I'm back from the fire service of a refinery and tank-farm group. They want a remote-controlled tracked firefighting robot, because burning tanks and leaking gas keep their crews too far back. I expect about 200 a year.

What they ask:
- 80 L/s of water or foam, reaching at least 75 m. Aim from 10 degrees below level to 75 up, and 75 to each side.
- Supply is two 80 mm hoses with KD80 claw couplings, at up to 12 bar. The robot drags both, filled, 60 m each, over level ground.
- 1.4 m/s. Without hoses: a 30 degree ramp, 200 mm steps and 300 mm of standing water.
- Three hours of mixed duty on one charge.
- Pictures by day, at night and through smoke, taken from high enough to see over a 1.2 m bund wall. Readings of gases, temperature and humidity.
- If power or radio fails, it stays where it is and keeps its aim.
- It works in radiant heat, dirt and hose spray: IP66. Explosive gas of group IIB may be present, so the IEC 60079 series applies.

It has to ride in their existing carrier bay, which is 2.0 m long, 1.1 m wide and 1.45 m high inside. They plan on 700 kg.

The works cost should stay near 60,000 dollars. That's tight with so much certified equipment, so please don't invent what can be shared or bought.

On our side: we build special vehicles. Tool money is limited to a few modest tools, which must pay back at this volume. We have few fitters, so large units should be built on the bench and go in whole.

## Design

**The jet wants to push the robot over**

I start with the recoil, because it sets the layout. To reach 75 m I want about 39 m/s at the nozzle. The outlet is a ring, 88 mm outside and 70 inside, so 2,234 mm². With 8 % contraction, 80 L/s leaves at 39 m/s and pushes back with 80 x 39 = 3.1 kN.

The monitor's turret and elbow stand above the hood, which puts the tilt axis 994 mm above the floor. Level, the jet tips the robot with 3,100 x 0.994 = 3,080 N m about the last road wheels. I estimate 773 kg, with the centre of mass 372 mm ahead of those wheels: 7,583 x 0.372 = 2,820 N m. It goes over.

More weight would cure it, but the margin I want takes about 1,150 kg. A lower monitor would need its axis at 0.66 m, inside the hood. So I limit the pressure instead. A valve in each supply line holds 6 bar, which gives 60 L/s and 1,770 N. It gives 10.5 bar and the full 80 L/s only while its solenoid is live. A cam on the tilt shaft forces open a switch in series with both solenoids below 20 degrees, whatever the controller does. A pressure transmitter behind each valve catches one that sticks.

Both ends then come out alike. At 20 degrees and full flow the recoil also presses the front down: 2,913 x 0.994 - 1,060 x 0.79 = 2,060 N m. At 15 degrees down and 6 bar it is again 2,060. Sideways, about the outer wheel rims, the worst is 2,350 against 3,240 N m of weight. The structure gets 3.5 kN, in case a valve passes all 12 bar. At a low aim that tips the robot, with 3,500 x 0.994 = 3,480 N m, before the barrel is up. Each line must get a second pressure valve in series; its pressure loss has to be worked out, as coupling, check valve, bends and both pressure valves together may take no more than 12 - 10.5 = 1.5 bar at 40 L/s.

**Two hoses, two pipes**

One DN80 pipe would carry 80 L/s at 14.8 m/s; two run at 7.4. So each hose keeps its own 88.9 x 3 stainless pipe above the hull, and they meet in a tee under the monitor. A folded 8 mm pedestal takes the recoil to the deck and spares the pipes. Two spray pipes branch off to keep the robot wet.

**Sparks in a gas cloud**

Motors, drives and battery sit in one hull. As a flameproof box it would be tested at 15 bar, which on the 384 x 1,056 belly opening alone is 608 kN. I fill the hull with nitrogen instead. Then a 6 mm belly and 10 mm sides and deck in welded S235 will do. A 2 L bottle feeds it below 20 mbar, and two switches drop the battery's relay below 5. In 300 mm of water the belly lid feels 168 mm of head, or 16.5 mbar, so gas at 20 mbar still pushes outward. Battery, control box and camera head are small enough to be flameproof; the other electrics outside are bought certified.

**Pulling the hoses**

Two filled hoses weigh about 690 kg. At a friction of 0.7 they drag with 4.7 kN, and the tracks' own resistance adds some 0.4. Each 4.6 kW motor gives 14.6 N m; through 25:1 and losses that is 335 N m at the sprocket. On a 126 mm pitch radius, two give 5.3 kN. At 120 rpm the speed is 1.58 m/s. The reducers are rated at 900 N m. Each motor is 296 mm long and the hull 476 wide inside, so two don't fit in line. They lie lengthwise, in front of right-angle reducers. Spring brakes hold 16 x 25 = 400 N m a side; a 30 degree ramp asks 239.

Five trailing arms a side, each with its own coil-over damper, carry some 760 N a wheel and give 42 mm of travel. Wheels fixed to the hull would be simpler, but on a crest one pair would carry everything. The idler's axis stands 318 mm up, so a 200 mm step meets the sloping run of track. The idler slides 25 mm forward to tension the track and 35 back to release it.

**Aim that stays put**

For pan and tilt I use the same gearmotor and the same single-start worm. Sharing them serves the cost. The worm's lead angle of 4.8 degrees locks it at rest, so I leave out a brake, and a hand wheel works it without power.

- Pan: on a 30 degree slope the 13 kg barrel asks about 24 N m plus seal friction; the drive gives 230. Water lifts the turret with 6 kN, which the upper ball bearing takes. The recoil loads the two bearings with 10.9 and 7.4 kN.
- Tilt: a ball in a socket, sealed by one O-ring. Barrel weight asks 36 N m and trunnion friction 18, against 115. The seal's share must be measured.
- Spray pattern: the sleeve is sealed on its own bore, so water doesn't push it. I estimate 300 N of friction against 600.

**Seeing over the wall**

A fixed mast that just fits the bay puts the cameras at 1,273 mm, only 73 above the wall, and carries the head high all day. A screw lift raises them from 1,103 to 1,353. Head and carriage weigh at most 540 N; the actuator gives 1,000. A zoom and a thermal camera share one cross shaft. Pan and tilt have 7 N m each, enough for 28 kg at the housings' 25 mm offset, and brakes hold them. Gas, temperature and humidity detection sits in a slotted box below.

**What 200 a year asks of the shapes**

Hull, hood and cover are laser-cut, folded and welded, with no tools of their own. Only the skirts get press tools, for a shallow 24 mm dish. Pan housing, elbow, tilt housing and outlet are investment cast in A356: their curved rooms would be slow to mill from solid, and a wax die is a modest tool. Wheels and most of the monitor are aluminium, to save mass. Tracks, motors, reducers, actuators, valves and detectors are bought.

**Leads and assembly**

Every lead leaves the hull through a socket in one of two deck lids. A drum under the turret stores the monitor cable's slack, a coil follows the lift, and a slip ring lets the cameras turn endlessly.

The hull is welded and painted first. Tensioners, arms and drives follow, the motors entering from below; then wheels and tracks. The battery and electrics go up as one pack on the belly lid. Gas bottle, lift base, pipe frame, hood, monitor, lift carriage and camera head follow as bench-built units. Under the monitor's cable drum there are only 40 mm, too few for a 35 mm bolt and its head. So the monitor drops over eight M16 studs, and thin nuts go on from the side; each stud bears some 4 kN at most. The camera head's four screws are reached from above, between column and cameras. The rear cover slides on from behind and the skirts come last. For service the cover comes off first.

**Check against the brief**

The second pressure valves aren't in the model yet; they, the costing and the answers on flow and mass hold up its release.

- Flow: 80 L/s only from 20 degrees up, and only if the second valves' pressure loss leaves 10.5 bar; 60 L/s below. Missed at low aim. Question to the buyer: will 60 do there? If not, fold-out supports have to be worked out.
- Reach: to be tested, with water and with foam. The foam must come ready mixed, as the robot has no proportioner.
- Aim: the range is met, -15 to +90 degrees and 90 to each side; tilting at full water pressure is to be tested.
- Supply: KD80 couplings fitted; the waterway is to be tested at 18 bar.
- Hoses: not shown. 5.3 kN against 5.1 is too close on an estimated friction, and the ground must give a grip of 0.62. To be tested; if the pull is higher, the reducers need a higher ratio. 28:1 would still give 1.41 m/s.
- Speed: met, 1.58 m/s against 1.4.
- Ramp: 4.1 kN needed, 5.3 available; grip and tipping to be tested. Steps and water: to be tested.
- Three hours: to be tested; 4.7 kWh allows a mean of 1,570 W. Full towing empties it in about half an hour.
- View: met, 1,353 mm against 1,200. Pictures by day, at night and in smoke, and detector readings: to be tested.
- Holding place and aim: the brakes suffice, 400 N m against 239; to be tested on slippery ground, and with the radio cut, when the controller must stop the drives. If the worms creep under the jet's vibration, their motors need brakes.
- Heat, IP66 and group IIB: to be tested and certified. Hood slope, lamps, bow and track fronts get only run-off from the sprays. How hot they get has to be worked out, and if it's too hot, the bow needs a spray head of its own. The heat that motors and drives give off in the closed hull has to be worked out too.
- Bay: met at 1,799 x 984 x 1,385 mm against 2,000 x 1,100 x 1,450, nozzle level and lift down. The second valves still have to be fitted into that length.
- Mass: missed, about 773 kg against 700. The weight does help against the jet. Question to the buyer: can the carrier take it, plus the second valves and any fold-out supports? If not, the hull must be lightened, and tipping and grip worked out again.
- Cost: not costed. Shared worm drives, bought units and tool-free sheet work serve it, but the sum must be set against 60,000 dollars before release.
- Volume and labour: the tools are few, but their payback isn't shown. The price of the skirts' press tools and four wax dies has to be compared with what they save on 200 robots a year. Monitor and camera head, too, are finished on the bench and go in whole. Hours not costed.

One more trade-off: the battery comes out only downward, with the robot hoisted, so it is charged in place. Before anyone reaches beneath, the robot is set down on two service stands, one under each track. They are 1 m long, so that all road wheels bear, 450 mm high, and good for 800 kg each. The pack is 239 mm high and weighs about 100 kg. Once it is clear of the hull, 350 mm are left below it for a lift table, which I order for 150 kg. Stands and table belong to the workshop kit.

design.py (build123d, millimetres) builds the pieces and their assembly, and ends with product, the parts list, where each made piece names the folder of its shop programs. Its other words: bodies: what moves as one, the first standing still; joins: how the copies of a body hold; joints: a tree, each at 0 in the pose drawn; stops: copies that meet at the end of a range; loops: pins that close a linkage; couples: gears, screws, belts and cables; followers: pushed along until they touch; rolls: how it runs on the floor; springs: their two ends; cables: drawn only; order: each copy with the way it comes from, and how far; show: about six seconds of the product at work; along: threaded on before the wire is fixed; bends: pressed aside as the other moves; yearly: how many are made in a year; spec: the ratings, loads, sizes and flows of such a product; drives: what moves each axis; tools: tool points with their payload. Part 1 of 6:

FILE: design.py
"""Explosion-proof tracked firefighting robot, 80 L/s. x: its left, y: its rear, z: up."""

import math
from collections import defaultdict
from contextlib import contextmanager

from build123d import *


# Explosion protection: battery, control box and camera head are flameproof, and what else is electric outside the hull is bought certified.
# A bottle makes up what cooling and leaks take: its regulator feeds under 20 mbar, and the relief valve opens at 40.

# ---- Hull: x sizes are from the middle, outlines are (y, z)
HULL_X, SIDE_T, BELLY_T = 248, 10, 6
BOW_Y, STERN_Y, BELLY_Z = -786, 655, 150
DECK_X, DECK_Z, DECK_T = 276, 430, 10
INNER_X, UNDER_DECK = HULL_X - SIDE_T, DECK_Z - DECK_T
BOW_KNEE, BOW_CHIN, BOW_FOOT = (BOW_Y, 303), (-721, 176), (-675, BELLY_Z)
BOW_PLATE_T, BOW_PLATE_Z, SENSOR_Z, SENSOR_XS = 6, 369, 402, (-122, 0, 122)
SKID_XS = (-200, -100, 0, 100, 200)
LID_LAP, LID_T, GASKET_T, GASKET_GAP = 30, 8, 2, 1.7
BELLY_HATCH, FRAME_T = (192, -572, 484), 10  # half width, front, rear; the battery comes out here at an overhaul, with the robot on its service stands
DECK_HATCH, HATCH_YS = (90, -75, 75), (-90, 355)  # between the pipes: one over the fuses, one over the controller
LID_Z, BELLY_LID_Z = DECK_Z + GASKET_GAP + LID_T, BELLY_Z - FRAME_T - GASKET_GAP - BELLY_T
LID_PORTS = [(x, y) for y in (-35, 35) for x in (-66, -22, 22, 66)] + [(0, 0)]
PORTS = {name: (x, middle + y) for middle, names in zip(HATCH_YS, (
    ("right lamp", "monitor", "first switch", "left lamp", "right valve", "lift", "second switch", "left valve", "bottle"),
    ("right antenna", "pressure valves", "mast", "left antenna", "charge", "stop", "beacon", "key", "water pressure"))) for name, (x, y) in zip(names, LID_PORTS)}
FILL_VALVE_Z, RELIEF_VALVE = 330, (0, -680)  # nitrogen goes in at the stern, and drives the air out at the bow
BOTTLE_D, BOTTLE_L, BOTTLE_AT, SADDLE_XS, SADDLE_SPAN, SADDLE_T = 102, 340, (-215, -470), (-170, 30), 68, 3  # 2 L, across the deck under the pedestal
SADDLE_SCREWS = [(x, BOTTLE_AT[1] + s * SADDLE_SPAN) for x in SADDLE_XS for s in (1, -1)]
GAS_INLET, FILLER = (160, -580), (645, 470)  # x, y in the deck; y, z of the coupling at which the bottle is topped up
RAIL_X, RAIL_Y, RAIL_L, RAIL_T, RAIL_HOLES, MIDDLE_RAIL = 140, -570, 760, 15, (17, 423, 525, 742), 285
RAIL_Z = BELLY_LID_Z + BELLY_T + RAIL_T
LIFTING_LUG, COVER_LUG = (-125, 510), (403, 473)  # where the rear cover is screwed to them
TOW_EYE = (214, 250)  # x, z

# ---- Running gear
TRACK_X, TRACK_W, TRACK_T, LUG_H, HORN_H, TRACK_PITCH = 377, 150, 20, 16, 18, 72
WHEEL_D, WHEEL_W, WHEEL_PITCH, FIRST_WHEEL_Y = 128, 100, 227, -550
WHEEL_Z = LUG_H + TRACK_T + WHEEL_D / 2
WHEEL_YS = [FIRST_WHEEL_Y + k * WHEEL_PITCH for k in range(5)]
WHEEL_X, HORN_ROOM = TRACK_X - WHEEL_W / 2, 54
CAP_D, CAP_H, CAP_CIRCLE = 84, 20, 60
GUIDE_D, IDLER_D, IDLER = 90, 180, (-668, 318)
ROLLER_D, ROLLER_YS, ROLLER_Z, ROLLER_LUG_T, ROLLER_LUG_W = 70, (-200, 115), 418, 20, 60
ARM_X, ARM_T, ARM_HUB_L, ARM_HUB_D, ARM_BORE, ARM_BUSH_L, ARM_SEAL_L, THRUST_T = 256, 20, 62, 52, 38, 20, 4, 1.5
PIN_D, PIN_FLANGE, PIN_FLAT, PIVOT_PAD_T = 30, 56, 8.5, 12
PIVOT_END = ARM_X + ARM_HUB_L + THRUST_T + 0.3
PIVOT, LOW_EYE, HIGH_EYE = (-85, 75), (42, 32), (70, 255)  # from the wheel's middle
ARM_SWING = (-6, 20)
ARM_BACK, BUMP_AT = [(72, 44, 18), (-98, 117, 33)], 110  # the arm's upper edge, and how far along it the bump stop meets it
BUMP_T, BUFFER, BUFFER_POCKET, DAMPER_RESERVE = 20, (20, 15), (26, 10), 5  # the buffer takes the last 5 mm, then the arm lands on the block
SHOULDER_SUNK = 8.8  # a damper screw's shoulder stands this deep in a bored seat, which takes the bending off its thread
EYE_W, DAMPER_L = 16, math.dist(LOW_EYE, HIGH_EYE)
DAMPER_X = ARM_X + ARM_T + EYE_W / 2 + 0.1
SPRING_D, SPRING_WIRE, SPRING_COILS, SPRING_L, SPRING_FREE, SPRING_SEAT = 42, 6, 11, 142, 166, 44  # shot peened and preset
# The idler goes back 35, which slackens the track by 49, enough to lift its horns over the rims, and forward 25.
TENSION_T, TENSION_HALF, TENSION_BACK, TENSION_ON = 20, 48, 35, 25
CLAW_YS, CLAW_T, CLAW_STEM, CLAW_LIP = (3, 88), 20, 15, 16  # from the idler's axis
JACK_DROP, JACK_EAR = TENSION_HALF + CLAW_STEM + 12, CLAW_YS[0] - CLAW_T / 2 - TENSION_BACK - 2
SPROCKET, DRUM_D, SPROCKET_TEETH, SPROCKET_T, SPROCKET_CIRCLE = (565, 262), 232, 11, 15, 120
CARTRIDGE_CIRCLE, REDUCER, MOTOR_X, MOTOR_CIRCLE = 132, 150, 150, 145
SKIRT_X, SKIRT_T, SKIRT_DEPTH, SKIRT_CREASE, SKIRT_LEAN, SKIRT_TUCK, SKIRT_EDGE = 492, 1.5, 24, 256, 2, 6, 9
SKIRT_POSTS, POST_END, SOCKET_X = [(-405, 290), (48, 290), (330, 290)], 482, 455
SKIRT_OUTLINE = [(-693, 158, 60), (672, 158, 150), (672, 352, 42), (186, 414, 20), (176, 340, 60), (44, 340, 60), (38, 424, 20),
                 (-130, 424, 20), (-140, 340, 60), (-274, 340, 60), (-284, 416, 20), (-788, 378, 70)]

# ---- Hood and rear cover: the inner faces of the sheet
SKIN_T = 2
HOOD_Z, HOOD_FRONT, BROW, GLACIS = 668, -790, (275, -537), 0.6
CHEEK_X, CHEEK_Y, CHEEK_TAPER, CHEEK_FRONT, CHEEK_Z, CHEEK_RISE, FACET_W = 383, -700, 0.045, -775, 490, 0.068, 25
SHOULDER_Y, TAIL_Y, TAIL_Z, HOOD_GAP, MONITOR_HOLE = 93, 413, 609, (273, -215), 260
LAMP_X, LAMP_Z, LAMP_D, POD_D, POD_L, LAMP_DEPTH = 185, 531, 140, 177.8, 180, 70
HOOD_SCREWS = [(s * x, y) for x, y in ((180, -519), (210, -290), (210, -252)) for s in (1, -1)]
COVER_X, COVER_Z, AFT_Z, RIDGE_R = 268, 648, 583, 20
COVER_LINE = [(-222, COVER_Z), (285, COVER_Z), (420, AFT_Z), (650, AFT_Z), (707, 615), (765, 559)]
ANTENNA, ANTENNA_TOP, BEACON_Y = (215, 595), 1385, 498
PANEL_YS, MAST_SLOT = (-211, -38, 0), (112, 245)  # with its front panel lifted out, the cover slides aft past mast and spray pipes
COVER_PANEL_SCREWS, LEDGE_T = [(s * (COVER_X - 12), y) for y in (-190, -58) for s in (1, -1)], 6
WING_SCREW = (294, 590)  # x, z
STOP_X, CHARGE_X, KEY_X = 0, -200, 200  # on the tail's rear slope, 0.6 m up

# ---- Waterway above the deck
PIPE_D, PIPE_T, PIPE_Z, TEE, BEND_R = 88.9, 3, 505, 86, 76  # DN80 butt-weld fittings
PIPE_X, PIPE_END, PRESSURE_VALVE_L, CHECK_VALVE_L = 185, 295, 190, 72
SPACER_L = PIPE_X - BEND_R - TEE
# Two bends of 45 degrees lead each inlet inward and down, so that its coupling stands free behind and below the cover's tail.
OFFSET_Y, OFFSET_R, OFFSET_DIP = PIPE_END + PRESSURE_VALVE_L + SPACER_L, 114, 22
PEDESTAL_T, PEDESTAL_X, PEDESTAL_YS, PEDESTAL_Z = 8, 230, (-535, -236), 629
PEDESTAL_SCREWS = [(s * 260, y) for y in (-505, -385, -266) for s in (1, -1)]
PANEL_T, PANEL_Y = 6, OFFSET_Y - 15
PANEL_SCREWS = [(x, PANEL_Y + 40) for x in (-254, -72, 72, 254)]
FLANGE_D, FLANGE_CIRCLE, FLANGE_Z = 220, 180, 659  # DN100 PN16
G_HALF, G_THREE = 20.955, 87.884  # pipe threads G1/2 and G3
SPRAY_Y, SPRAY_TOP, TRANSMITTER_Y = -20, 947, 200
# Overturn protection. Whatever the pump gives, a pressure valve in each line holds 6 bar: 60 L/s and 1770 N of recoil, safe at every aim.
# Only while their solenoids are live do they hold 10.5 bar: 80 L/s and 3100 N. Under FULL_FLOW_TILT a cam on the tilt shaft forces a switch in that circuit open.
# A transmitter behind each valve reads the water. While either gives over 6.5 bar, or nothing, the controller keeps or takes the barrel above that elevation.
# The jet then tips with 2060 N m at most about the last road wheels and 2350 N m about a track, against 2820 and 3240 N m of weight.
FULL_FLOW_TILT = 20

# ---- Monitor: heights are from the floor, nozzle stations from the middle of the ball
PAN_Y, BALL_Y, BALL_Z, BALL_D = -342, -432, 994, 140
COLLAR_Z, DRUM_Z, BEARING_ZS, TURRET_Z, WORM_Z, ELBOW_Z = 675, 715, (730, 810), 800, 852, 896
TURRET_D, CABLE_DRUM_D, ELBOW_SCREW_Z, ELBOW_SCREWS = 150, 205, 888, (0, 50, 90, 130, 270, 310)
LOCK_SCREWS, SPANNER_HOLES, LOCK_SCREW_Z = (30, 210), (150, 330), 14
COLLAR_POCKET, COLLAR_POCKET_Z = (22, 20, 4, 5), 20  # height, width, corner, depth
COLLAR_SPIGOT, COLLAR_CIRCLE = (90, 22), 112  # six screws from below clock the standpipe and carry the pan torque
STOP_BAR, STOP_BAR_ANGLES, STOP_BAR_ZS, PAN_STOP = (46, 16, 6), (110, 250), (764, 782), 93.6  # a key in the standpipe meets two bars in the housing
SOCKET_ANGLE, WORM_LEAN, LUG_X, PAD_X, TILT_WORM_X = 37.5, 34, 72, 88, 116
TRUNNION_D, TRUNNION_PIN_X, EAR = 20, 54, (86, 14)
BALL_FLAT_X, BALL_PLAY = 69, 0.15  # the trunnion bushes are pressed in to a gauge, with retaining compound; their ends bear on two flats and keep the ball off its socket
MODULE, WORM_D, PAN_TEETH, TILT_TEETH, WORM_MESH, WORM_FACE = 2.5, 30, 48, 24, 66, 20
HELIX = math.degrees(math.asin(MODULE / WORM_D))
WORM_LEAD = round(math.pi * MODULE / math.cos(math.radians(HELIX)), 3)
PAN_CENTRES, TILT_CENTRES = (round((MODULE * n / math.cos(math.radians(HELIX)) + WORM_D) / 2, 1) for n in (PAN_TEETH, TILT_TEETH))
MOTOR_FLANGE, MOTOR_SCREWS = (33, 38), [(a, b) for a in (-25, 25) for b in (-30, 30)]
OUTLET_S, COUPLING_S, BARREL_S, SLEEVE_S, HEAD_S, BAFFLE_S, TIP_S = 62, 228, 268, 368, 515, 534, 560
FOG_TEETH, FLUTES, SLEEVE_STROKE, LINK_S, LINK_X, ACTUATOR_SCREWS = 36, 12, 20, 440, 95, (279, 297)
ACTUATOR_S, GUARD_SCREWS, OUTLET_BOSSES = 308, (45, 135, 225, 315), (104, 178)
BOX, BOX_WALL, BOX_FLOOR, BOX_AT, BOX_LEAN = (130, 156, 66), 10, 11, (-300, 1006), 24
BOX_EAR, BOX_SCREWS = (30, -98), [(-18, -88), (18, -88)]  # the box is screwed on by an ear, outside its flameproof room
BOX_GLANDS, GLAND_RISE = (-21, 0, 21, 42, -42), 45  # tilt, supply, nozzle, pan, elevation switch
DRUM_RIB = 7  # half the width of the rib on each side of the cable drum
DRUM_INLET, DRUM_OUTLET = (-28, 77), (25, 84)
LID_SCREWS = [(a, b) for a in (-58, 58) for b in (-71, 71)]
MONITOR_BOARD, MONITOR_PLUGS, PLUG_H = (104, 116), [(x, -32) for x in (-36, -12, 12, 36)], 10  # tilt, supply, nozzle, pan
MONITOR_AERIAL, STUB_ANTENNA = (-21, 26), (-12, 30)  # on the board, and on the box's top wall

# ---- Lift and camera head
MAST_Y, MAST_TOP, MAST_FOOT, MAST_HALF, MAST_FLARE = 140, 833, 653, 123, 13
SLOT_ZS, SLOT_H = (673, 701, 730), 15
LIFT_STROKE, GUIDE_AT, GUIDE_TOP, ACTUATOR_Y, LIFT_PLATE_T = 250, (75, 50), 800, -55, 15
LIFT_SCREWS = [(-95, -85), (95, -85), (-30, 85), (30, 85)]
DETECTOR_SCREWS = [(-85, -40), (-55, -40)]
FOOT_D, FOOT_Z, FOOT_CIRCLE, SKIRT_Z, COLUMN_D, COLUMN_Z, CAP_Z, HEIGHT = 225, 835, 205, 857, 159, 940, 1262, 1280
CAMERA_X, CAMERA_Z, CAMERA_D, CAMERA_FRONT, CAMERA_L, BEZEL_D, BEZEL_CIRCLE = 172, 1103, 114, 14, 303, 138, 120
BEZEL_BOLTS, WIPER_AT = 6, (0, BEZEL_CIRCLE / 2)
SHADE_R, SHADE_Z, SHADE_YS, STUD_YS, LIGHT_Y = 73, 1124, (-66, 10, 340, 358), (40, 188), 80
SPUR_MODULE, GEAR_TEETH, PINION_TEETH, SPUR_FACE = 1.5, 50, 18, 12
SPUR_CENTRES = SPUR_MODULE * (GEAR_TEETH + PINION_TEETH) / 2
BRACKET_Z, BRACKET_X, PAN_MOTOR_ANGLE, BRACKET_POSTS = 1000, 24, 115.2, [(0, -58), (-48, -32), (6, 57)]

# ---- Electrics in the hull
TRAY_T, BATTERY_Y, DRIVE_AT, CONTROLLER_Y = 8, -350, (105, 60), 359
TRAY_Z = RAIL_Z + TRAY_T
DRIVE_SCREWS = [(a, b) for a in (-45, 45) for b in (-88, 88)]
FUSE_Y, CONTACTOR_Y, CONVERTER_Y, RADIO_Y = -36, 32, 135, 227
BRANCH_FUSES, BRANCH_FUSE_SCREWS = {"Converter fuse": (-42, -76), "Charge fuse": (42, -76)}, [(-30, 0), (30, 0)]
FUSE_SCREWS, CONTACTOR_SCREWS, CONVERTER_SCREWS, RADIO_SCREWS = [(-40, 0), (40, 0)], [(-36, 0), (36, 0)], [(-34, -44), (34, 44)], [(-62, 0), (62, 0)]
AMPLIFIER_AT, AMPLIFIER_SCREWS, AMPLIFIER_H, RADIO_PORT_X, BARRIER_L, SMA = (125, -74), [(-34, 0), (34, 0)], 50, 40, 34, (6.35, 0.706)
CONTROLLER, MIDDLE_PILLARS = (140, 180), [(-26, 22), (26, 22)]  # two more pillars take the push of the plugs
CONTROLLER_PLUGS = {**{name: (58, 19 * k - 32) for k, name in enumerate(("left drive", "sensors", "left lamp", "left valve", "beacon", "mast"))},
                    **{name: (-58, 19 * k - 32) for k, name in enumerate(("contactor", "right drive", "right lamp", "right valve", "battery"))},
                    **{name: (x, -80) for name, x in (("pressure valves", -44), ("camera motors", -20), ("lift", 4), ("monitor", 34))},
                    "supply": (-3, -30), "radio": (20, 80), "stop": (-20, 80)}

LOW = (Align.CENTER, Align.CENTER, Align.MIN)
CUT = Mode.SUBTRACT


# ======================================================================= sketches and features
def sin(degrees):
    return math.sin(math.radians(degrees))


def cos(degrees):
    return math.cos(math.radians(degrees))


def ring_of(d, count, start=0):
    """Points on a pitch circle."""
    return [(d / 2 * cos(start + 360 * k / count), d / 2 * sin(start + 360 * k / count)) for k in range(count)]


def outline(points, plane=Plane.XY):
    """A face through corners (u, v) or (u, v, corner radius)."""
    spots, corners = [Vector(*p[:2]) for p in points], []
    for k, p in enumerate(spots):
        if len(points[k]) < 3:
            corners.append([p])
            continue
        back, on = (spots[k - 1] - p).normalized(), (spots[(k + 1) % len(spots)] - p).normalized()
        half, r = math.acos(back.dot(on)) / 2, points[k][2]
        corners.append([p + back * (r / math.tan(half)), p + (back + on).normalized() * (r / math.sin(half) - r), p + on * (r / math.tan(half))])
    edges = []
    for before, corner in zip(corners[-1:] + corners, corners):
        edges.append(Edge.make_line(before[-1], corner[0]))
        if len(corner) == 3:
            edges.append(Edge.make_three_point_arc(*corner))
    return plane * Face(Wire(edges))


def oblong(u0, v0, u1, v1, r=0, plane=Plane.XY):
    return outline([(*p, r) if r else p for p in ((u0, v0), (u1, v0), (u1, v1), (u0, v1))], plane)


def symmetric(half):
    """The corners of an outline, from those of its right half."""
    return half + [(-p[0], *p[1:]) for p in reversed(half)]


def turned(*points):
    """The half section of a round piece: corners (diameter, z) or (diameter, z, chamfer); a bare number is the radius of an arc to the next corner."""
    corners = [p for p in points if isinstance(p, tuple)]
    arcs = {sum(isinstance(q, tuple) for q in points[:k]): p for k, p in enumerate(points) if not isinstance(p, tuple)}
    spots, cut = [Vector(p[0] / 2, p[1]) for p in corners], []
    for k, p in enumerate(spots):
        near = (spots[k - 1], spots[(k + 1) % len(spots)])
        cut.append([p + (q - p).normalized() * corners[k][2] for q in near] if len(corners[k]) > 2 else [p])
    edges = []
    for k, corner in enumerate(cut):
        a, b = cut[k - 1][-1], corner[0]
        if k in arcs:
            r, chord = arcs[k], b - a
            rise = math.copysign(abs(r) - math.sqrt(r * r - chord.length**2 / 4), r)
            edges.append(Edge.make_three_point_arc(a, (a + b) / 2 + Vector(chord.Y, -chord.X).normalized() * rise, b))
        else:
            edges.append(Edge.make_line(a, b))
        if len(corner) == 2:
            edges.append(Edge.make_line(*corner))
    return Plane.XZ * Face(Wire(edges))


def stud_end(d, shoulder, end, pitch):
    """Corners of an outside thread of diameter d, from its relief at the shoulder to its chamfered end."""
    way, root = math.copysign(1, end - shoulder), d - 1.5 * pitch
    relief = shoulder + way * (4 if pitch > 1.5 else 3.15)
    return [(root, shoulder), (root, relief), (d, relief), (d, end, 0.75 * pitch)]


def sealed_mouth(d, mouth, way):
    """Corners of the plain bore before an inside thread. It squeezes an O-ring that lies in the relief of the outside thread."""
    return [(d + 0.2, mouth, 0.5), (d + 0.2, mouth + 4 * way), (d, mouth + 4 * way)]


def nut_end(d, mouth, floor, pitch, sealed=False):
    """Corners of an inside thread of diameter d, from its mouth to the floor of its relief."""
    way = math.copysign(1, floor - mouth)
    return [*(sealed_mouth(d, mouth, way) if sealed else [(d, mouth, 0.5)]), (d, floor - 4 * way), (d + 0.3 * pitch, floor - 4 * way), (d + 0.3 * pitch, floor)]


def groove(d, floor, middle, width):
    """Corners of a groove in a diameter d, toward +z."""
    return [(d, middle - width / 2), (floor, middle - width / 2), (floor, middle + width / 2), (d, middle + width / 2)]


def aim(at, way=(0, 0, 1), across=None):
    """A plane at a point, with its normal along way."""
    return Plane(at, x_dir=across or ((0, 1, 0) if abs(Vector(way).normalized().X) > 0.5 else Vector(1, 0, 0) - Vector(way).normalized() * Vector(way).normalized().X), z_dir=way)


def rounds(plane, points, d, height, mode=Mode.ADD):
    """Round bosses that stand on a plane; a negative height goes into it."""
    with Locations(*[plane.location * Pos(*p, min(height, 0)) for p in points]):
        Cylinder(d / 2, abs(height), align=LOW, mode=mode)


def holes(plane, points, d, depth):
    """Holes that go into a face. Those of a thread's size are tapped."""
    rounds(plane, points, d, -depth, CUT)


def top(z):
    return Plane.XY.offset(z)


def radial(angle, r, z):
    """The tangent plane on a round piece."""
    return Plane((r * cos(angle), r * sin(angle), z), x_dir=(0, 0, 1), z_dir=(cos(angle), sin(angle), 0))


def facing(points):
    """The normal of a flat panel whose corners run anticlockwise."""
    return sum((Vector(a).cross(Vector(b)) for a, b in zip(points, points[1:] + points[:1])), Vector()).normalized()


def folded(panels, t, r):
    """Sheet of thickness t that lies on flat panels. Each later panel hangs on an earlier one by its first edge, with inside radius r, or one from a list."""
    normals, faces, bends = [facing(p) for p in panels], [Face(Wire.make_polygon(p)) for p in panels], []
    for k, panel in enumerate(panels[1:], 1):
        a, b = Vector(panel[0]), Vector(panel[1])
        j = next(j for j in range(k) if all(abs((p - Vector(panels[j][0])).dot(normals[j])) < 1e-4 for p in (a, b)) and faces[j].distance_to((a + b) / 2) < 1e-4)
        along, angle = (b - a).normalized(), normals[j].get_angle(normals[k])
        inward = {k: normals[k].cross(along), j: along.cross(normals[j])}
        inside = r[k - 1] if isinstance(r, list) else r
        radius = inside if inward[k].dot(normals[j]) < 0 else -inside - t
        back = abs(radius) * math.tan(math.radians(angle / 2))
        for i, way in inward.items():
            ends = (a - along * 4 * back, b + along * 4 * back)
            faces[i] = (faces[i] - Face(Wire.make_polygon([ends[0] - way, ends[1] - way, ends[1] + way * back, ends[0] + way * back]))).face()
        bends.append((j, a, along, (b - a).length, inward, back, radius, angle))
    solids = [Solid.extrude(face, n * t) for face, n in zip(faces, normals)]
    for j, a, along, length, inward, back, radius, angle in bends:
        spans = [[u for v in faces[i].vertices() if abs((Vector(v) - a).dot(way) - back) < 1e-4 and -5 * back < (u := (Vector(v) - a).dot(along)) < length + 5 * back] for i, way in inward.items()]
        p, q = (a + inward[j] * back + along * u for u in (max(map(min, spans)), min(map(max, spans))))
        edge = Face(Wire.make_polygon([p, q, q + normals[j] * t, p + normals[j] * t]))
        solids.append(Solid.revolve(edge, angle, Axis(p - normals[j] * radius, along * -math.copysign(1, radius))))
    return solids[0].fuse(*solids[1:]).solid()


def strip(line, x0, x1):
    """Panels between x0 and x1 along a line of (y, z); the sheet lies on its left."""
    return [[(x0, *a), (x1, *a), (x1, *b), (x0, *b)] for a, b in zip(line, line[1:])]


def gear_outline(module, teeth, backlash, helix=0):
    """Involute teeth of 20 degrees as a hob leaves them, the first on the x axis."""
    r = module * teeth / 2 / cos(helix)
    slope = math.tan(math.radians(20)) / cos(helix)
    base, tip, root = r / math.hypot(1, slope), r + module, r - 1.25 * module
    involute = lambda at: (v := math.sqrt(max(at * at / base / base - 1, 0))) - math.atan(v)
    pitch_half = (math.pi * r / teeth - backlash) / (2 * r)
    trochoid = lambda at: pitch_half + 1.25 * module * slope / r - math.acos(root / at) + math.sqrt(at * at - root * root) / r
    half = lambda at: math.degrees(trochoid(at) if at < max(base, math.hypot(root, 1.25 * module / slope)) else pitch_half + involute(r) - involute(at))
    flank = [(at, half(at)) for at in [root] + [root + module * rise for rise in (0.15, 0.45, 0.85, 1.25, 1.75, 2.25)]]
    edges = []
    for middle in (360 * k / teeth for k in range(teeth)):
        spot = lambda at, angle: Vector(at * cos(middle + angle), at * sin(middle + angle))
        up, down = [spot(at, -a) for at, a in flank], [spot(at, a) for at, a in reversed(flank)]
        edges += [Edge.make_line(*up[:2]), Edge.make_spline(up[1:]), Edge.make_three_point_arc(up[-1], spot(tip, 0), down[0]), Edge.make_spline(down[:-1]),
                  Edge.make_line(*down[-2:]), Edge.make_three_point_arc(down[-1], spot(root, 180 / teeth), spot(root, 360 / teeth - flank[0][1]))]
    return Face(Wire(edges))


def key_seat(plane, length, width, depth):
    """A round-ended seat for a parallel key, along the plane's x."""
    with BuildSketch(plane) as seat:
        SlotOverall(length, width)
    extrude(seat.sketch, -depth, mode=CUT)


def keyway(width, reach, z0, z1):
    """A broached keyway on the x side of a bore."""
    extrude(oblong(0, -width / 2, reach, width / 2, plane=top(z0)), z1 - z0, mode=CUT)


def lead_in_bore(d, z0, z1):
    """A through bore with a chamfer at each mouth."""
    revolve(turned((0, z0), (d + 1, z0), (d, z0 + 0.5), (d, z1 - 0.5), (d + 1, z1), (0, z1)), mode=CUT)


def plate(face, t, mode=Mode.ADD):
    """Sheet of thickness t on an outline in the xy plane."""
    extrude(face, t, dir=(0, 0, 1), mode=mode)


# ======================================================================= hull
def lid_screws(hatch):
    x, y0, y1 = hatch[0] + LID_LAP / 2, hatch[1] - LID_LAP / 2, hatch[2] + LID_LAP / 2
    rows = math.ceil((y1 - y0) / 125)
    return [(s * x, y0 + (y1 - y0) * k / rows) for k in range(rows + 1) for s in (1, -1)] + [(s * x / 3, y) for y in (y0, y1) for s in (1, -1)]


def lid_outline(hatch, lap=LID_LAP):
    return oblong(-hatch[0] - lap, hatch[1] - lap, hatch[0] + lap, hatch[2] + lap, 15)


def moved(points, u, v):
    return [(a + u, b + v) for a, b in points]


PIVOTS = [(y + PIVOT[0], WHEEL_Z + PIVOT[1]) for y in WHEEL_YS]
HIGH_EYES = [(y + HIGH_EYE[0], WHEEL_Z + HIGH_EYE[1]) for y in WHEEL_YS]
CHIN_SLOPE = math.degrees(math.atan2(BOW_CHIN[1] - BOW_FOOT[1], BOW_FOOT[0] - BOW_CHIN[0]))
CHIN = aim((0, (BOW_CHIN[0] + BOW_FOOT[0]) / 2, (BOW_CHIN[1] + BOW_FOOT[1]) / 2), (0, -sin(CHIN_SLOPE), -cos(CHIN_SLOPE)))
STERN = aim((0, STERN_Y, FILL_VALVE_Z), (0, 1, 0))


def make_hull_side():
    with BuildPart() as p:
        plate(outline([(BOW_Y, UNDER_DECK), BOW_KNEE, BOW_CHIN, (BOW_FOOT[0] + 12, BELLY_Z - 10), (STERN_Y, BELLY_Z - 10, 10), (STERN_Y, UNDER_DECK)]), SIDE_T)
        face = top(SIDE_T)
        holes(face, PIVOTS + HIGH_EYES + SKIRT_POSTS, 20.3, SIDE_T)
        holes(face, moved(ring_of(CARTRIDGE_CIRCLE, 6, 30), *SPROCKET), 11, SIDE_T)
        holes(face, [SPROCKET], 100.3, SIDE_T)
    return p.part


def make_pivot_pad():
    """Doubles the wall behind a pivot pin and ties it to the belly. The flat in its hole keeps the pin from turning."""
    foot = BELLY_Z + BELLY_T - PIVOTS[0][1]
    with BuildPart() as p:
        plate(outline(symmetric([(35, foot), (35, 50, 20)])), PIVOT_PAD_T)
        plate(Face(Wire.make_circle(10.25)) - oblong(PIN_FLAT + 0.25, -11, 11, 11), PIVOT_PAD_T, CUT)
    return p.part


def make_belly():
    line = [(BOW_Y, BOW_PLATE_Z + 16), BOW_KNEE, BOW_CHIN, BOW_FOOT, (STERN_Y, BELLY_Z), (STERN_Y, UNDER_DECK)]
    with BuildPart() as p:
        add(folded(strip(line, -INNER_X, INNER_X), BELLY_T, 8))
        holes(CHIN, [(x, 0) for x in SKID_XS], 6, BELLY_T)
        extrude(top(BELLY_Z) * lid_outline(BELLY_HATCH, 0), BELLY_T, mode=CUT)
        holes(STERN, [(0, 0)], 16, BELLY_T)
    return p.part


def make_skid_strip():
    with BuildPart() as p:
        plate(oblong(-INNER_X, -15, INNER_X, 15, 3), 4)
        holes(top(4), [(x, 0) for x in SKID_XS], 6.6, 4)
    return p.part


def make_bow_plate():
    with BuildPart() as p:
        plate(outline(symmetric([(HULL_X, BOW_PLATE_Z), (DECK_X, DECK_Z - 12), (DECK_X, DECK_Z)])), BOW_PLATE_T)
        holes(top(BOW_PLATE_T), [(x, SENSOR_Z) for x in SENSOR_XS], 12, BOW_PLATE_T)
    return p.part


def make_deck():
    with BuildPart() as p:
        plate(oblong(-DECK_X, BOW_Y, DECK_X, STERN_Y), DECK_T)
        for y in HATCH_YS:
            extrude(Pos(0, y) * lid_outline(DECK_HATCH, 0), DECK_T, mode=CUT)
            holes(top(DECK_T), moved(lid_screws(DECK_HATCH), 0, y), 8, DECK_T)
        holes(top(DECK_T), moved(LIFT_SCREWS, 0, MAST_Y) + SADDLE_SCREWS, 8, DECK_T)
        holes(top(DECK_T), [RELIEF_VALVE, GAS_INLET], 16, DECK_T)
        with Locations(*[(s * (HULL_X + 20), y, 0) for s in (1, -1) for y in ROLLER_YS]):
            Box(40, ROLLER_LUG_W + 0.6, DECK_T, align=LOW, mode=CUT)
        holes(top(DECK_T), PEDESTAL_SCREWS + PANEL_SCREWS, 10, DECK_T)
    return p.part


def hatch_frame(hatch, t, hole):
    with BuildPart() as p:
        plate(lid_outline(hatch), t)
        extrude(lid_outline(hatch, 0), t, mode=CUT)
        holes(top(t), lid_screws(hatch), hole, t)
    return p.part


def make_belly_frame():
    return hatch_frame(BELLY_HATCH, FRAME_T, 8)


def make_belly_gasket():
    return hatch_frame(BELLY_HATCH, GASKET_T, 9)


def make_deck_gasket():
    return hatch_frame(DECK_HATCH, GASKET_T, 9)


def make_belly_lid():
    with BuildPart() as p:
        plate(lid_outline(BELLY_HATCH), BELLY_T)
        holes(top(BELLY_T), lid_screws(BELLY_HATCH), 9, BELLY_T)
    return p.part


def make_deck_lid():
    with BuildPart() as p:
        plate(lid_outline(DECK_HATCH), LID_T)
        holes(top(LID_T), lid_screws(DECK_HATCH), 9, LID_T)
        holes(top(LID_T), LID_PORTS, 20, LID_T)
    return p.part


def make_rail():
    with BuildPart() as p:
        plate(oblong(-15, 0, 15, RAIL_L, 3), RAIL_T)
        holes(top(RAIL_T), [(0, y) for y in RAIL_HOLES], 8, RAIL_T)
    return p.part


def make_roller_lug():
    half = ROLLER_LUG_W / 2
    with BuildPart() as p:
        plate(outline([(-half, -48, 6), (half, -48, 6), (half, 24, 14), (-half, 24, 14)]), ROLLER_LUG_T)
        holes(top(ROLLER_LUG_T), [(0, 0)], 20.3, ROLLER_LUG_T)
    return p.part


def make_cover_lug():
    foot = DECK_Z - COVER_LUG[1]
    with BuildPart() as p:
        plate(outline([(-25, foot), (25, foot), (14, 15, 10), (-14, 15, 10)]), 10)
        holes(top(10), [(0, 0)], 8, 10)
    return p.part


def make_filler_lug():
    with BuildPart() as p:
        plate(outline(symmetric([(25, DECK_Z - FILLER[1]), (18, 18, 12)])), 10)
        holes(top(10), [(0, 0)], 16, 10)
    return p.part


def make_lifting_lug():
    """The robot is hoisted by two of these and its tow eyes."""
    foot = DECK_Z - LIFTING_LUG[1]
    with BuildPart() as p:
        plate(outline(symmetric([(45, foot), (30, 66, 28)])), 10)
        holes(top(10), [(0, 0)], 8, 10)
        holes(top(10), [(0, 34)], 30, 10)
    return p.part


def make_jack_lug():
    x = -TENSION_T / 2
    with BuildPart() as p:
        plate(outline([(x, -24), (14, -14, 6), (14, 12), (x, 12)]), CLAW_T)
        holes(top(CLAW_T), [(0, 0)], 12, CLAW_T)
    return p.part


def claw(locks):
    """Guides the tension plate along the hull's wall."""
    lip = TENSION_T + 0.6
    with BuildPart() as p:
        plate(outline([(0, 0.4), (lip, 0.4), (lip, -CLAW_LIP), (lip + 12, -CLAW_LIP), (lip + 12, CLAW_STEM, 6), (0, CLAW_STEM)]), CLAW_T)
        if locks:
            holes(aim((lip + 12, -CLAW_LIP / 2, CLAW_T / 2), (1, 0, 0)), [(0, 0)], 8, 12)
    return p.part


def make_front_claw():
    return claw(False)


def make_rear_claw():
    return claw(True)


def make_tow_eye():
    with BuildPart() as p:
        plate(outline([(0, -55), (75, -30, 25), (75, 30, 25), (0, 55)]), 20)
        holes(top(20), [(38, 0)], 32, 20)
    return p.part


DAMPER_BOSS_L, DAMPER_BOSS_HOLE = ARM_X + ARM_T - HULL_X, 31


def damper_boss_blank():
    with BuildPart() as p:
        revolve(turned((0, -8), (20, -8, 0.5), (20, 0), (32, 0, 0.3), (32, DAMPER_BOSS_L, 3), (0, DAMPER_BOSS_L)))
    return p.part


def make_damper_boss():
    with BuildPart() as p:
        add(damper_boss_blank())
        holes(top(DAMPER_BOSS_L), [(0, 0)], 10, DAMPER_BOSS_HOLE)
        holes(top(DAMPER_BOSS_L), [(0, 0)], 12, SHOULDER_SUNK)
    return p.part


def make_bump_block():
    root = HULL_X - ARM_X - ARM_T / 2
    with BuildPart() as p:
        plate(outline([(root, -22), (17, -22, 8), (17, 22, 8), (root, 22)]), BUMP_T)
        holes(top(BUMP_T), [(0, 0)], *BUFFER_POCKET)
        holes(top(BUMP_T), [(0, 0)], 6, BUMP_T)
    return p.part


def make_tray():
    with BuildPart() as p:
        plate(outline(symmetric([(170, -94, 8), (170, 186, 8), (75, 186, 8), (75, 472, 8)])), TRAY_T)
        face = top(TRAY_T)
        holes(face, TRAY_SCREWS, 9, TRAY_T)
        holes(face, [q for *_, at, screws in TRAY_UNITS for q in moved(screws, *at)], 5, TRAY_T)
        holes(face, moved(board_holes(CONTROLLER), 0, CONTROLLER_Y), 3, TRAY_T)
    return p.part


TRAY_SCREWS = [(s * RAIL_X, RAIL_Y + y) for y in RAIL_HOLES[2:] for s in (1, -1)] + [(0, RAIL_Y + MIDDLE_RAIL + RAIL_HOLES[3])]
TRAY_UNITS = [("Servo drive", DRIVE_AT, DRIVE_SCREWS), ("Servo drive", (-DRIVE_AT[0], DRIVE_AT[1]), DRIVE_SCREWS), ("Main fuse", (0, FUSE_Y), FUSE_SCREWS),
              ("Contactor", (0, CONTACTOR_Y), CONTACTOR_SCREWS), ("Converter", (0, CONVERTER_Y), CONVERTER_SCREWS), ("Radio unit", (0, RADIO_Y), RADIO_SCREWS),
              ("Switch amplifier", AMPLIFIER_AT, AMPLIFIER_SCREWS), *[(name, at, BRANCH_FUSE_SCREWS) for name, at in BRANCH_FUSES.items()]]


def board_holes(size):
    return [(a * (size[0] / 2 - 5), b * (size[1] / 2 - 5)) for a in (-1, 1) for b in (-1, 1)] + (MIDDLE_PILLARS if size == CONTROLLER else [])


def board(size):
    with BuildPart() as p:
        plate(oblong(-size[0] / 2, -size[1] / 2, size[0] / 2, size[1] / 2, 3), 1.6)
        holes(top(1.6), board_holes(size), 3.2, 1.6)
    return p.part


def make_controller_board():
    return board(CONTROLLER)


def make_monitor_board():
    return board(MONITOR_BOARD)


# ======================================================================= running gear
SEAT_END = WHEEL_X + WHEEL_W - 3.8  # where the bearing seats of all axles but the return rollers' end
REBATE = 1.5  # squeezes an O-ring of 2 mm cord against the hull
PIVOT_WALL, PIN_SHOULDER, JOURNAL_D = SIDE_T + PIVOT_PAD_T, ARM_X - THRUST_T - HULL_X, PIN_D - 0.04
HULL_STUD = [(0, -PIVOT_WALL - 24), (16, -PIVOT_WALL - 24, 1.5), (16, 1 - PIVOT_WALL), (20, 1 - PIVOT_WALL, 0.5), (20, 0), (PIN_FLANGE - 6, 0), (PIN_FLANGE - 6, REBATE), (PIN_FLANGE, REBATE),
             (PIN_FLANGE, PIN_SHOULDER, 0.5), (JOURNAL_D + 2, PIN_SHOULDER), -1, (JOURNAL_D, PIN_SHOULDER + 1)]
STUD_FLAT, STUD_FLAT_L = radial(0, PIN_FLAT, -SIDE_T - PIVOT_PAD_T / 2), 14


def axle_end(x0, seat=25, thread=16, pitch=2, end=SEAT_END):
    """Corners of an axle that starts at x0, from the end of its bearing seat on."""
    length = 14 if thread == 16 else 10
    return [(seat, end - x0, 0.5), (thread, end - x0), (thread, end - x0 + length, 0.75 * pitch), (0, end - x0 + length)]


def hull_pin(*end):
    with BuildPart() as p:
        revolve(turned(*HULL_STUD, *end))
        extrude(oblong(-STUD_FLAT_L / 2, -10, STUD_FLAT_L / 2, 10, plane=STUD_FLAT), 3, mode=CUT)
    return p.part


def make_pivot_pin():
    return hull_pin(*axle_end(HULL_X, JOURNAL_D, end=PIVOT_END))


def make_guide_pin():
    return hull_pin((JOURNAL_D, PIVOT_END - HULL_X, 0.5), (25, PIVOT_END - HULL_X), *axle_end(HULL_X))


def make_guide_spacer():
    length = WHEEL_X - PIVOT_END
    with BuildPart() as p:
        revolve(turned((25.2, 0, 0.5), (ARM_HUB_D, 0, 0.3), (ARM_HUB_D, 4, 0.5), (32, 4), (32, length, 0.3), (25.2, length, 0.3)))
    return p.part


def make_wheel_arm():
    with BuildPart() as p:
        with BuildSketch():
            add(outline([(-22, -36, 29), (54, -15, 30), *ARM_BACK, (-131, 66, 32)]))
        extrude(amount=ARM_T)
        holes(top(ARM_T), [(0, 0)], 28, ARM_T)
        holes(top(ARM_T), [PIVOT], ARM_HUB_D - 5.7, ARM_T)
        holes(top(ARM_T), [LOW_EYE], 10, ARM_T)
        holes(top(ARM_T), [LOW_EYE], 12, SHOULDER_SUNK)
    return p.part


HUB_NIPPLE = radial(0, ARM_HUB_D / 2, ARM_HUB_L / 2)


def make_right_wheel_arm():
    with BuildPart() as p:
        add(make_wheel_arm().mirror(top(ARM_T / 2)))
    return p.part


def make_arm_hub(bore=ARM_BORE):
    """The seat of bushes and seals is bored after welding, parallel to the wheel's axle."""
    lead = 0.5 + (ARM_BORE - bore) / 2
    with BuildPart() as p:
        revolve(turned((bore, 0, lead), (ARM_HUB_D - 6, 0, 1), (ARM_HUB_D - 6, ARM_T), (ARM_HUB_D, ARM_T), (ARM_HUB_D, ARM_HUB_L, 1), (bore, ARM_HUB_L, lead)))
        holes(HUB_NIPPLE, [(0, 0)], 6, 10)
    return p.part


def make_wheel_axle():
    shoulder = WHEEL_X - ARM_X
    with BuildPart() as p:
        revolve(turned((0, 0), (27.96, 0, 2), (27.96, ARM_T), (32, ARM_T), (32, shoulder, 0.3), (25, shoulder), *axle_end(ARM_X)))
    return p.part


def make_idler_axle():
    shoulder = WHEEL_X - HULL_X
    with BuildPart() as p:
        revolve(turned((0, 3), (30, 3, 1), (30, TENSION_T), (40, TENSION_T), (40, shoulder - 12), (32, shoulder - 4), (32, shoulder, 0.3), (25, shoulder), *axle_end(HULL_X)))
    return p.part


def make_tension_plate():
    front, rear, ear = JACK_EAR - 24, CLAW_YS[1] + CLAW_T / 2 + TENSION_ON, -JACK_DROP - 12
    with BuildPart() as p:
        plate(outline([(front, ear, 6), (JACK_EAR, ear, 3), (JACK_EAR, -TENSION_HALF, 2), (rear, -TENSION_HALF, 4), (rear, TENSION_HALF, 4), (front, TENSION_HALF, 10)]), TENSION_T)
        holes(top(TENSION_T), [(0, 0)], 30.3, TENSION_T)
    return p.part


ROLLER_SEAT_END = WHEEL_X + WHEEL_W - 5.8


def make_roller_axle():
    x0 = HULL_X + ROLLER_LUG_T
    with BuildPart() as p:
        revolve(turned((0, -16), (20, -16, 1), (20, 0), (23, 0), (23, WHEEL_X - x0 - 6), (20, WHEEL_X - x0 - 3), (20, WHEEL_X - x0, 0.3), (15, WHEEL_X - x0),
                       *axle_end(x0, 15, 10, 1.5, ROLLER_SEAT_END)))
    return p.part


def twin_rims(d, waist):
    """Corners of two rims that straddle the track's guide horns."""
    a, b = (WHEEL_W - HORN_ROOM) / 2, (WHEEL_W + HORN_ROOM) / 2
    return [(d, 0, 2), (d, a), (waist, a), (waist, b), (d, b), (d, WHEEL_W, 2)]


def twin_wheel(d, waist):
    seat = 46.98  # holds a 6005 tight
    with BuildPart() as p:
        revolve(turned((seat, 0, 0.5), *twin_rims(d, waist), (seat, WHEEL_W, 0.5), (seat, WHEEL_W - 16), (41, WHEEL_W - 16), (41, 12), (seat, 12)))
        holes(top(WHEEL_W), ring_of(CAP_CIRCLE, 6, 30), 4, 12)
    return p.part


def make_road_wheel():
    return twin_wheel(WHEEL_D, 72)


def make_guide_wheel():
    return twin_wheel(GUIDE_D, 52)


def make_idler():
    return twin_wheel(IDLER_D, 90)


def make_return_roller():
    seat = 31.98  # for 6002
    with BuildPart() as p:
        revolve(turned((seat, 0, 0.5), *twin_rims(ROLLER_D, 31), (seat, WHEEL_W, 0.5), (seat, WHEEL_W - 15), (22, WHEEL_W - 15), (22, 9), (seat, 9)))
    return p.part


def make_hub_cap():
    with BuildPart() as p:
        revolve(turned((42, -3.9), (46.85, -3.9, 0.5), (46.85, 0), (CAP_D, 0, 0.3), (CAP_D, CAP_H - 2, 1.5), (40, CAP_H - 2), (38, CAP_H), (0, CAP_H), (0, 13), (36, 13), (36, -1), (42, -1)))
        holes(top(CAP_H), ring_of(CAP_CIRCLE, 6, 30), 4.5, CAP_H)
        holes(top(CAP_H - 2), ring_of(CAP_CIRCLE, 6, 30), 8, 6)
    return p.part


def make_suspension_spring():
    with BuildPart() as p:
        revolve(turned((SPRING_D - 2 * SPRING_WIRE, 0), (SPRING_D, 0), (SPRING_D, SPRING_L), (SPRING_D - 2 * SPRING_WIRE, SPRING_L)))
    return p.part


def make_spring_collar():
    with BuildPart() as p:
        revolve(turned((28, 0, 0.5), (44, 0, 0.5), (44, 10, 1), (28, 10, 0.5)))
        holes(radial(0, 22, 5), [(0, 0)], 4, 10)
    return p.part


# Stations of the drive shaft, from the middle of the robot
SHAFT_IN, NUT_X, CONE_XS, SEAL_X, CARTRIDGE_END = 115, 242, (252, 318), 341, 352
DRUM_X, DRUM_END = 360, WHEEL_X + WHEEL_W
SPROCKET_X = TRACK_X - SPROCKET_T / 2
HUB_END, DRUM_PILOT, RIM_WEB = DRUM_END - 4, 80, 9
REDUCER_KEY, DRUM_KEYWAY = (radial(0, 20, SHAFT_IN + 62), 110, 12, 5), (14, 26.3)  # DIN 6885
DRUM_KEYS = [(radial(angle, 22.5, DRUM_X + 31), 56, 14, 5.5) for angle in (0, 180)]


def make_cartridge():
    inner, outer, end = CONE_XS[0] + 20 - HULL_X, CONE_XS[1] - HULL_X, CARTRIDGE_END - HULL_X
    with BuildPart() as p:
        revolve(turned((75, -9, 0.5), (100, -9, 1), (100, 0), (150, 0), (150, REBATE), (156, REBATE), (156, 14, 1), (108, 14), (96, 40), (96, end, 2), (75, end, 1), (75, outer), (67, outer), (67, inner), (75, inner)))  # seats for 32009
        holes(top(14), ring_of(CARTRIDGE_CIRCLE, 6, 30), 11, 14)
    return p.part


def make_drive_shaft():
    collar = CONE_XS[1] + 20
    with BuildPart() as p:
        revolve(turned((0, SHAFT_IN), (39.98, SHAFT_IN, 1.5), (39.98, NUT_X - 2), (45, NUT_X - 2, 1), (45, CONE_XS[0] + 1), (42.6, CONE_XS[0] + 1), (42.6, CONE_XS[0] + 5), (45, CONE_XS[0] + 5),
                       (45, collar), (55, collar, 0.5), (55, DRUM_X, 1.5), (45, DRUM_X), (45, HUB_END - 1, 1), (0, HUB_END - 1)))
        for seat in (REDUCER_KEY, *DRUM_KEYS):
            key_seat(*seat)
        holes(top(HUB_END - 1), [(0, 0)], 12, 34)
    return p.part

def make_drive_drum():
    seat, rim, hub, end = (x - DRUM_X for x in (SPROCKET_X + SPROCKET_T, TRACK_X + HORN_ROOM / 2, HUB_END, DRUM_END))
    bore, (width, reach) = 44.96, DRUM_KEYWAY  # the shaft's end screw draws it on tight
    with BuildPart() as p:
        revolve(turned((bore, 0, 1), (DRUM_PILOT, 0, 1), (DRUM_PILOT, seat), (140, seat, 1), (140, rim), (DRUM_D, rim, 2), (DRUM_D, end, 2), (200, end), (184, hub), (bore, hub, 0.5)))
        plate(oblong(-reach, -width / 2, reach, width / 2), end, CUT)
        rounds(top(seat), ring_of(SPROCKET_CIRCLE, 6), 10, 26, CUT)
    return p.part


def make_inner_rim():
    """Carries the track inboard of the sprocket, and reaches back over the cartridge."""
    rim, end = (WHEEL_W - HORN_ROOM) / 2, SPROCKET_X - WHEEL_X
    with BuildPart() as p:
        revolve(turned((200, 0), (DRUM_D, 0, 2), (DRUM_D, rim, 2), (160, rim), (160, end, 1), (DRUM_PILOT + 0.1, end, 0.5), (DRUM_PILOT + 0.1, end - RIM_WEB), (142, end - RIM_WEB), (142, 10), (184, 10)))
        holes(top(end), ring_of(SPROCKET_CIRCLE, 6), 11, RIM_WEB)
    return p.part


def make_sprocket():
    root, tip, corners = DRUM_D / 2 - 5, DRUM_D / 2 + 12, []
    for a in (360 * k / SPROCKET_TEETH for k in range(SPROCKET_TEETH)):
        corners += [(u * cos(a) - v * sin(a), u * sin(a) + v * cos(a), r) for u, v, r in ((root - 2, -16, 8), (tip, -8, 4), (tip, 8, 4), (root - 2, 16, 8))]
    with BuildPart() as p:
        plate(outline(corners), SPROCKET_T)
        holes(top(SPROCKET_T), [(0, 0)], DRUM_PILOT + 0.3, SPROCKET_T)
        holes(top(SPROCKET_T), ring_of(SPROCKET_CIRCLE, 6), 11, SPROCKET_T)
        holes(top(SPROCKET_T), ring_of(168, 6, 30), 26, SPROCKET_T)  # mud holes
    return p.part


def make_shaft_washer():
    with BuildPart() as p:
        Cylinder(32, 6, align=LOW)
        holes(top(6), [(0, 0)], 13.5, 6)
    return p.part


def skirt_body(inset, past=0):
    """The pressed form, open side at z = 0 and crease at the top, made smaller by inset."""
    with BuildPart() as p:
        with BuildSketch(top(-past)):
            add(outline(SKIRT_OUTLINE))
            if inset:
                offset(amount=-inset)
        extrude(amount=SKIRT_DEPTH + past + 5, dir=(0, 0, 1))
        shift = (SKIRT_TUCK - SKIRT_LEAN) / 2
        y, z = SKIRT_CREASE + inset * sin(shift), SKIRT_DEPTH - inset * cos(shift) / cos(SKIRT_LEAN + shift)
        roof = [(y - 250, -60), (y + 250, -60), (y + 250, z - 250 * math.tan(math.radians(SKIRT_LEAN))), (y, z, 60 - inset), (y - 250, z - 250 * math.tan(math.radians(SKIRT_TUCK)))]
        extrude(outline(roof, Plane.YZ), 900, both=True, mode=Mode.INTERSECT)
        crown = [f for f in p.faces() if f.normal_at().Z > 0.9]
        rim = [e for f in crown for e in f.edges() if sum(any(e.is_same(g) for g in other.edges()) for other in crown) == 1]
        fillet(rim, SKIRT_EDGE - inset)
    return p.part


def make_left_skirt():
    with BuildPart() as p:
        add(skirt_body(0))
        add(skirt_body(SKIRT_T, 2), mode=CUT)
    return p.part


def make_right_skirt():
    with BuildPart() as p:
        add(make_left_skirt().mirror(Plane.YZ))
    return p.part


def make_skirt_post():
    with BuildPart() as p:
        revolve(turned((0, -8), (20, -8, 0.5), (20, 0), (25, 0), (25, POST_END - HULL_X, 1.5), (0, POST_END - HULL_X)))
    return p.part


def make_skirt_socket():
    length = round(SKIRT_X - SOCKET_X - SKIRT_T - (SKIRT_POSTS[0][1] + 20 - SKIRT_CREASE) * math.tan(math.radians(SKIRT_LEAN)) - 0.05, 1)
    with BuildPart() as p:
        revolve(turned((25.5, 0, 1), (42, 0, 0.5), (42, length, 1), (25.5, length)))
        holes(radial(0, 21, 6.5), [(0, 0)], 8, 12)
    return p.part


# ======================================================================= hood and rear cover
def glacis(x, y):
    return (x, y, HOOD_Z + GLACIS * (y - BROW[1]))


def cheek(y, z):
    return (CHEEK_X - CHEEK_TAPER * (y - CHEEK_Y), y, z)


def soffit(x, y):
    return (x, y, CHEEK_Z + CHEEK_RISE * (y - CHEEK_FRONT))


def other_side(points):
    """A panel's twin on the right, with the same first edge."""
    twin = [(-x, y, z) for x, y, z in points]
    return twin[1::-1] + twin[:1:-1]


FACET_FRONT = glacis(CHEEK_X - FACET_W, CHEEK_Y - FACET_W)
FACET_SIDE = cheek(CHEEK_Y, FACET_FRONT[2])
FACET_REAR = cheek(BROW[1] + (cheek(BROW[1], 0)[0] - BROW[0]) / (1 + CHEEK_TAPER), HOOD_Z)
CHEEK_NOSE = glacis(CHEEK_X - CHEEK_Y + CHEEK_FRONT, CHEEK_FRONT)
SHOULDER, TAIL = cheek(SHOULDER_Y, HOOD_Z), cheek(TAIL_Y, TAIL_Z)
TAIL_FOOT = soffit(*TAIL[:2])
FACET = [glacis(*BROW), FACET_FRONT, FACET_SIDE, FACET_REAR]
SOFFIT = [soffit(DECK_X, CHEEK_FRONT), soffit(DECK_X, TAIL_Y), TAIL_FOOT, soffit(*FACET_SIDE[:2]), soffit(*CHEEK_NOSE[:2])]
FACET_PLANE, SOFFIT_PLANE = (Plane(q[0], x_dir=Vector(q[1]) - Vector(q[0]), z_dir=facing(q)) for q in (FACET, SOFFIT))
WING_END, WING_SCREWS, CLINCH_HOLE = aim((0, TAIL_Y + SKIN_T, WING_SCREW[1]), (0, 1, 0)), [(s * WING_SCREW[0], 0) for s in (1, -1)], 8.75
RIDGE, TAIL_EDGE = (Vector(0, *q) for q in COVER_LINE[-2:])
CONSOLE = aim(RIDGE + (TAIL_EDGE - RIDGE) * 0.6, Vector(1, 0, 0).cross(TAIL_EDGE - RIDGE)).offset(SKIN_T)


def make_hood_top():
    x, y = HOOD_GAP
    lid = symmetric([glacis(*BROW), FACET_REAR, SHOULDER, (x, SHOULDER_Y, HOOD_Z), (x, y, HOOD_Z)])
    slope = symmetric([glacis(LAMP_X, HOOD_FRONT), glacis(DECK_X - 6, HOOD_FRONT), glacis(DECK_X - 6, CHEEK_FRONT), CHEEK_NOSE, FACET_FRONT, glacis(*BROW)])
    slope = [q for q in slope[5:] + slope[:5] if abs(q[0]) != LAMP_X]
    wing = [(x, SHOULDER_Y, HOOD_Z), SHOULDER, TAIL, (x, TAIL_Y, TAIL_Z)]
    flap = [(x, TAIL_Y, TAIL_Z), TAIL, TAIL_FOOT, soffit(x, TAIL_Y)]
    incline = Plane(glacis(0, HOOD_FRONT), x_dir=(1, 0, 0), z_dir=facing(slope))
    stretch = math.hypot(1, GLACIS) / GLACIS
    with BuildPart() as p:
        add(folded([lid, slope, wing, other_side(wing), flap, other_side(flap)], SKIN_T, 2))
        with BuildSketch(incline):
            with Locations(*[(s * LAMP_X, (LAMP_Z - incline.origin.Z) * stretch) for s in (1, -1)]):
                Ellipse(POD_D / 2 + 0.4, (POD_D / 2 + 0.4) * stretch)
        extrude(amount=SKIN_T, mode=CUT)
        holes(top(HOOD_Z + SKIN_T), [(0, PAN_Y)], MONITOR_HOLE, SKIN_T)
        holes(top(HOOD_Z + SKIN_T), HOOD_SCREWS, 7.5, SKIN_T)
        holes(WING_END, WING_SCREWS, CLINCH_HOLE, SKIN_T)
    return p.part


def make_hood_front():
    with BuildPart() as p:
        with BuildSketch():
            add(oblong(-DECK_X, DECK_Z, DECK_X, glacis(0, HOOD_FRONT)[2]))
            with Locations((LAMP_X, LAMP_Z), (-LAMP_X, LAMP_Z)):
                Circle(POD_D / 2)
                Circle(LAMP_D / 2 + 0.5, mode=CUT)
        extrude(amount=SKIN_T)
    return p.part


def make_left_cheek():
    foot, nose_foot = SOFFIT[3], SOFFIT[4]
    side = [FACET_SIDE, foot, TAIL_FOOT, TAIL, SHOULDER, FACET_REAR]
    corner = [foot, FACET_SIDE, FACET_FRONT, CHEEK_NOSE, nose_foot]
    front = [nose_foot, CHEEK_NOSE, glacis(DECK_X, CHEEK_FRONT), SOFFIT[0]]
    with BuildPart() as p:
        add(folded([side, corner, front], SKIN_T, 2))
    return p.part


def make_right_cheek():
    with BuildPart() as p:
        add(make_left_cheek().mirror(Plane.YZ))
    return p.part


def flat_panel(corners, plane):
    with BuildPart() as p:
        plate(outline([tuple(plane.to_local_coords(Vector(q)))[:2] for q in corners]), SKIN_T)
    return p.part


def make_hood_facet():
    return flat_panel(FACET, FACET_PLANE)


def make_hood_soffit():
    return flat_panel(SOFFIT, SOFFIT_PLANE)


def make_hood_apron():
    end = -130
    with BuildPart() as p:
        plate(outline([(HOOD_FRONT, DECK_Z), (ROLLER_YS[0] - 30, DECK_Z), (end, soffit(0, end)[2] - 10), (end, soffit(0, end)[2] + 5), (CHEEK_FRONT, CHEEK_Z + 25), (HOOD_FRONT, CHEEK_Z + 25)]), SKIN_T)
    return p.part


def make_lamp_pod():
    with BuildPart() as p:
        Cylinder(POD_D / 2, POD_L, align=LOW)
        holes(top(POD_L), [(0, 0)], POD_D - 2 * SKIN_T, POD_L)
    return p.part


def make_lamp_plate():
    with BuildPart() as p:
        Cylinder(POD_D / 2 - SKIN_T - 0.2, 3, align=LOW)
        holes(top(3), [(0, 0)], 11, 3)
        holes(top(3), ring_of(100, 4), 16, 3)
    return p.part


def make_cover_top():
    front = PANEL_YS[1] + 1
    with BuildPart() as p:
        add(folded(strip([(front, COVER_Z)] + COVER_LINE[1:], -COVER_X, COVER_X), SKIN_T, [2, 2, 2, RIDGE_R]))
        extrude(oblong(-MAST_SLOT[0], front - 20, *MAST_SLOT, 10, top(COVER_Z)), SKIN_T, mode=CUT)
        with BuildSketch(top(COVER_Z)):
            for x in (PIPE_X, -PIPE_X):
                SlotCenterPoint((x, front), (x, SPRAY_Y), 32)
        extrude(amount=SKIN_T, mode=CUT)
        aft = top(AFT_Z + SKIN_T)
        holes(aft, [ANTENNA, (-ANTENNA[0], ANTENNA[1]), (0, BEACON_Y)], 12.5, SKIN_T)
        holes(aft, [(40, BEACON_Y), (-40, BEACON_Y)], 6.6, SKIN_T)
        holes(CONSOLE, [(x, 0) for x in (STOP_X, CHARGE_X, KEY_X)], 22.4, SKIN_T)
    return p.part


def make_cover_panel():
    (front, seam, rear), x, tongue = PANEL_YS, COVER_X - 1, MAST_SLOT[0] - 1
    sheet = symmetric([(x, front, COVER_Z), (x, seam, COVER_Z), (tongue, seam, COVER_Z), (tongue, rear, COVER_Z)])
    lip = [(x, front, COVER_Z), (-x, front, COVER_Z), (-x, front, COVER_Z - 16), (x, front, COVER_Z - 16)]
    with BuildPart() as p:
        add(folded([sheet, lip], SKIN_T, 2))
        holes(top(COVER_Z + SKIN_T), COVER_PANEL_SCREWS, 7.5, SKIN_T)
    return p.part


def make_panel_ledge():
    with BuildPart() as p:
        plate(outline([(-12, -14, 6), (12, -14), (12, 14), (-12, 14, 6)]), LEDGE_T)
        holes(top(LEDGE_T), [(0, 0)], 6, LEDGE_T)
    return p.part


def make_wing_tab():
    root = COVER_X + SKIN_T - WING_SCREW[0]
    with BuildPart() as p:
        plate(outline([(root, -36), (12, -10, 8), (12, 12, 8), (-12, 12, 8), (root, -6)]), 4)
        holes(top(4), [(0, 0)], 7.5, 4)
    return p.part
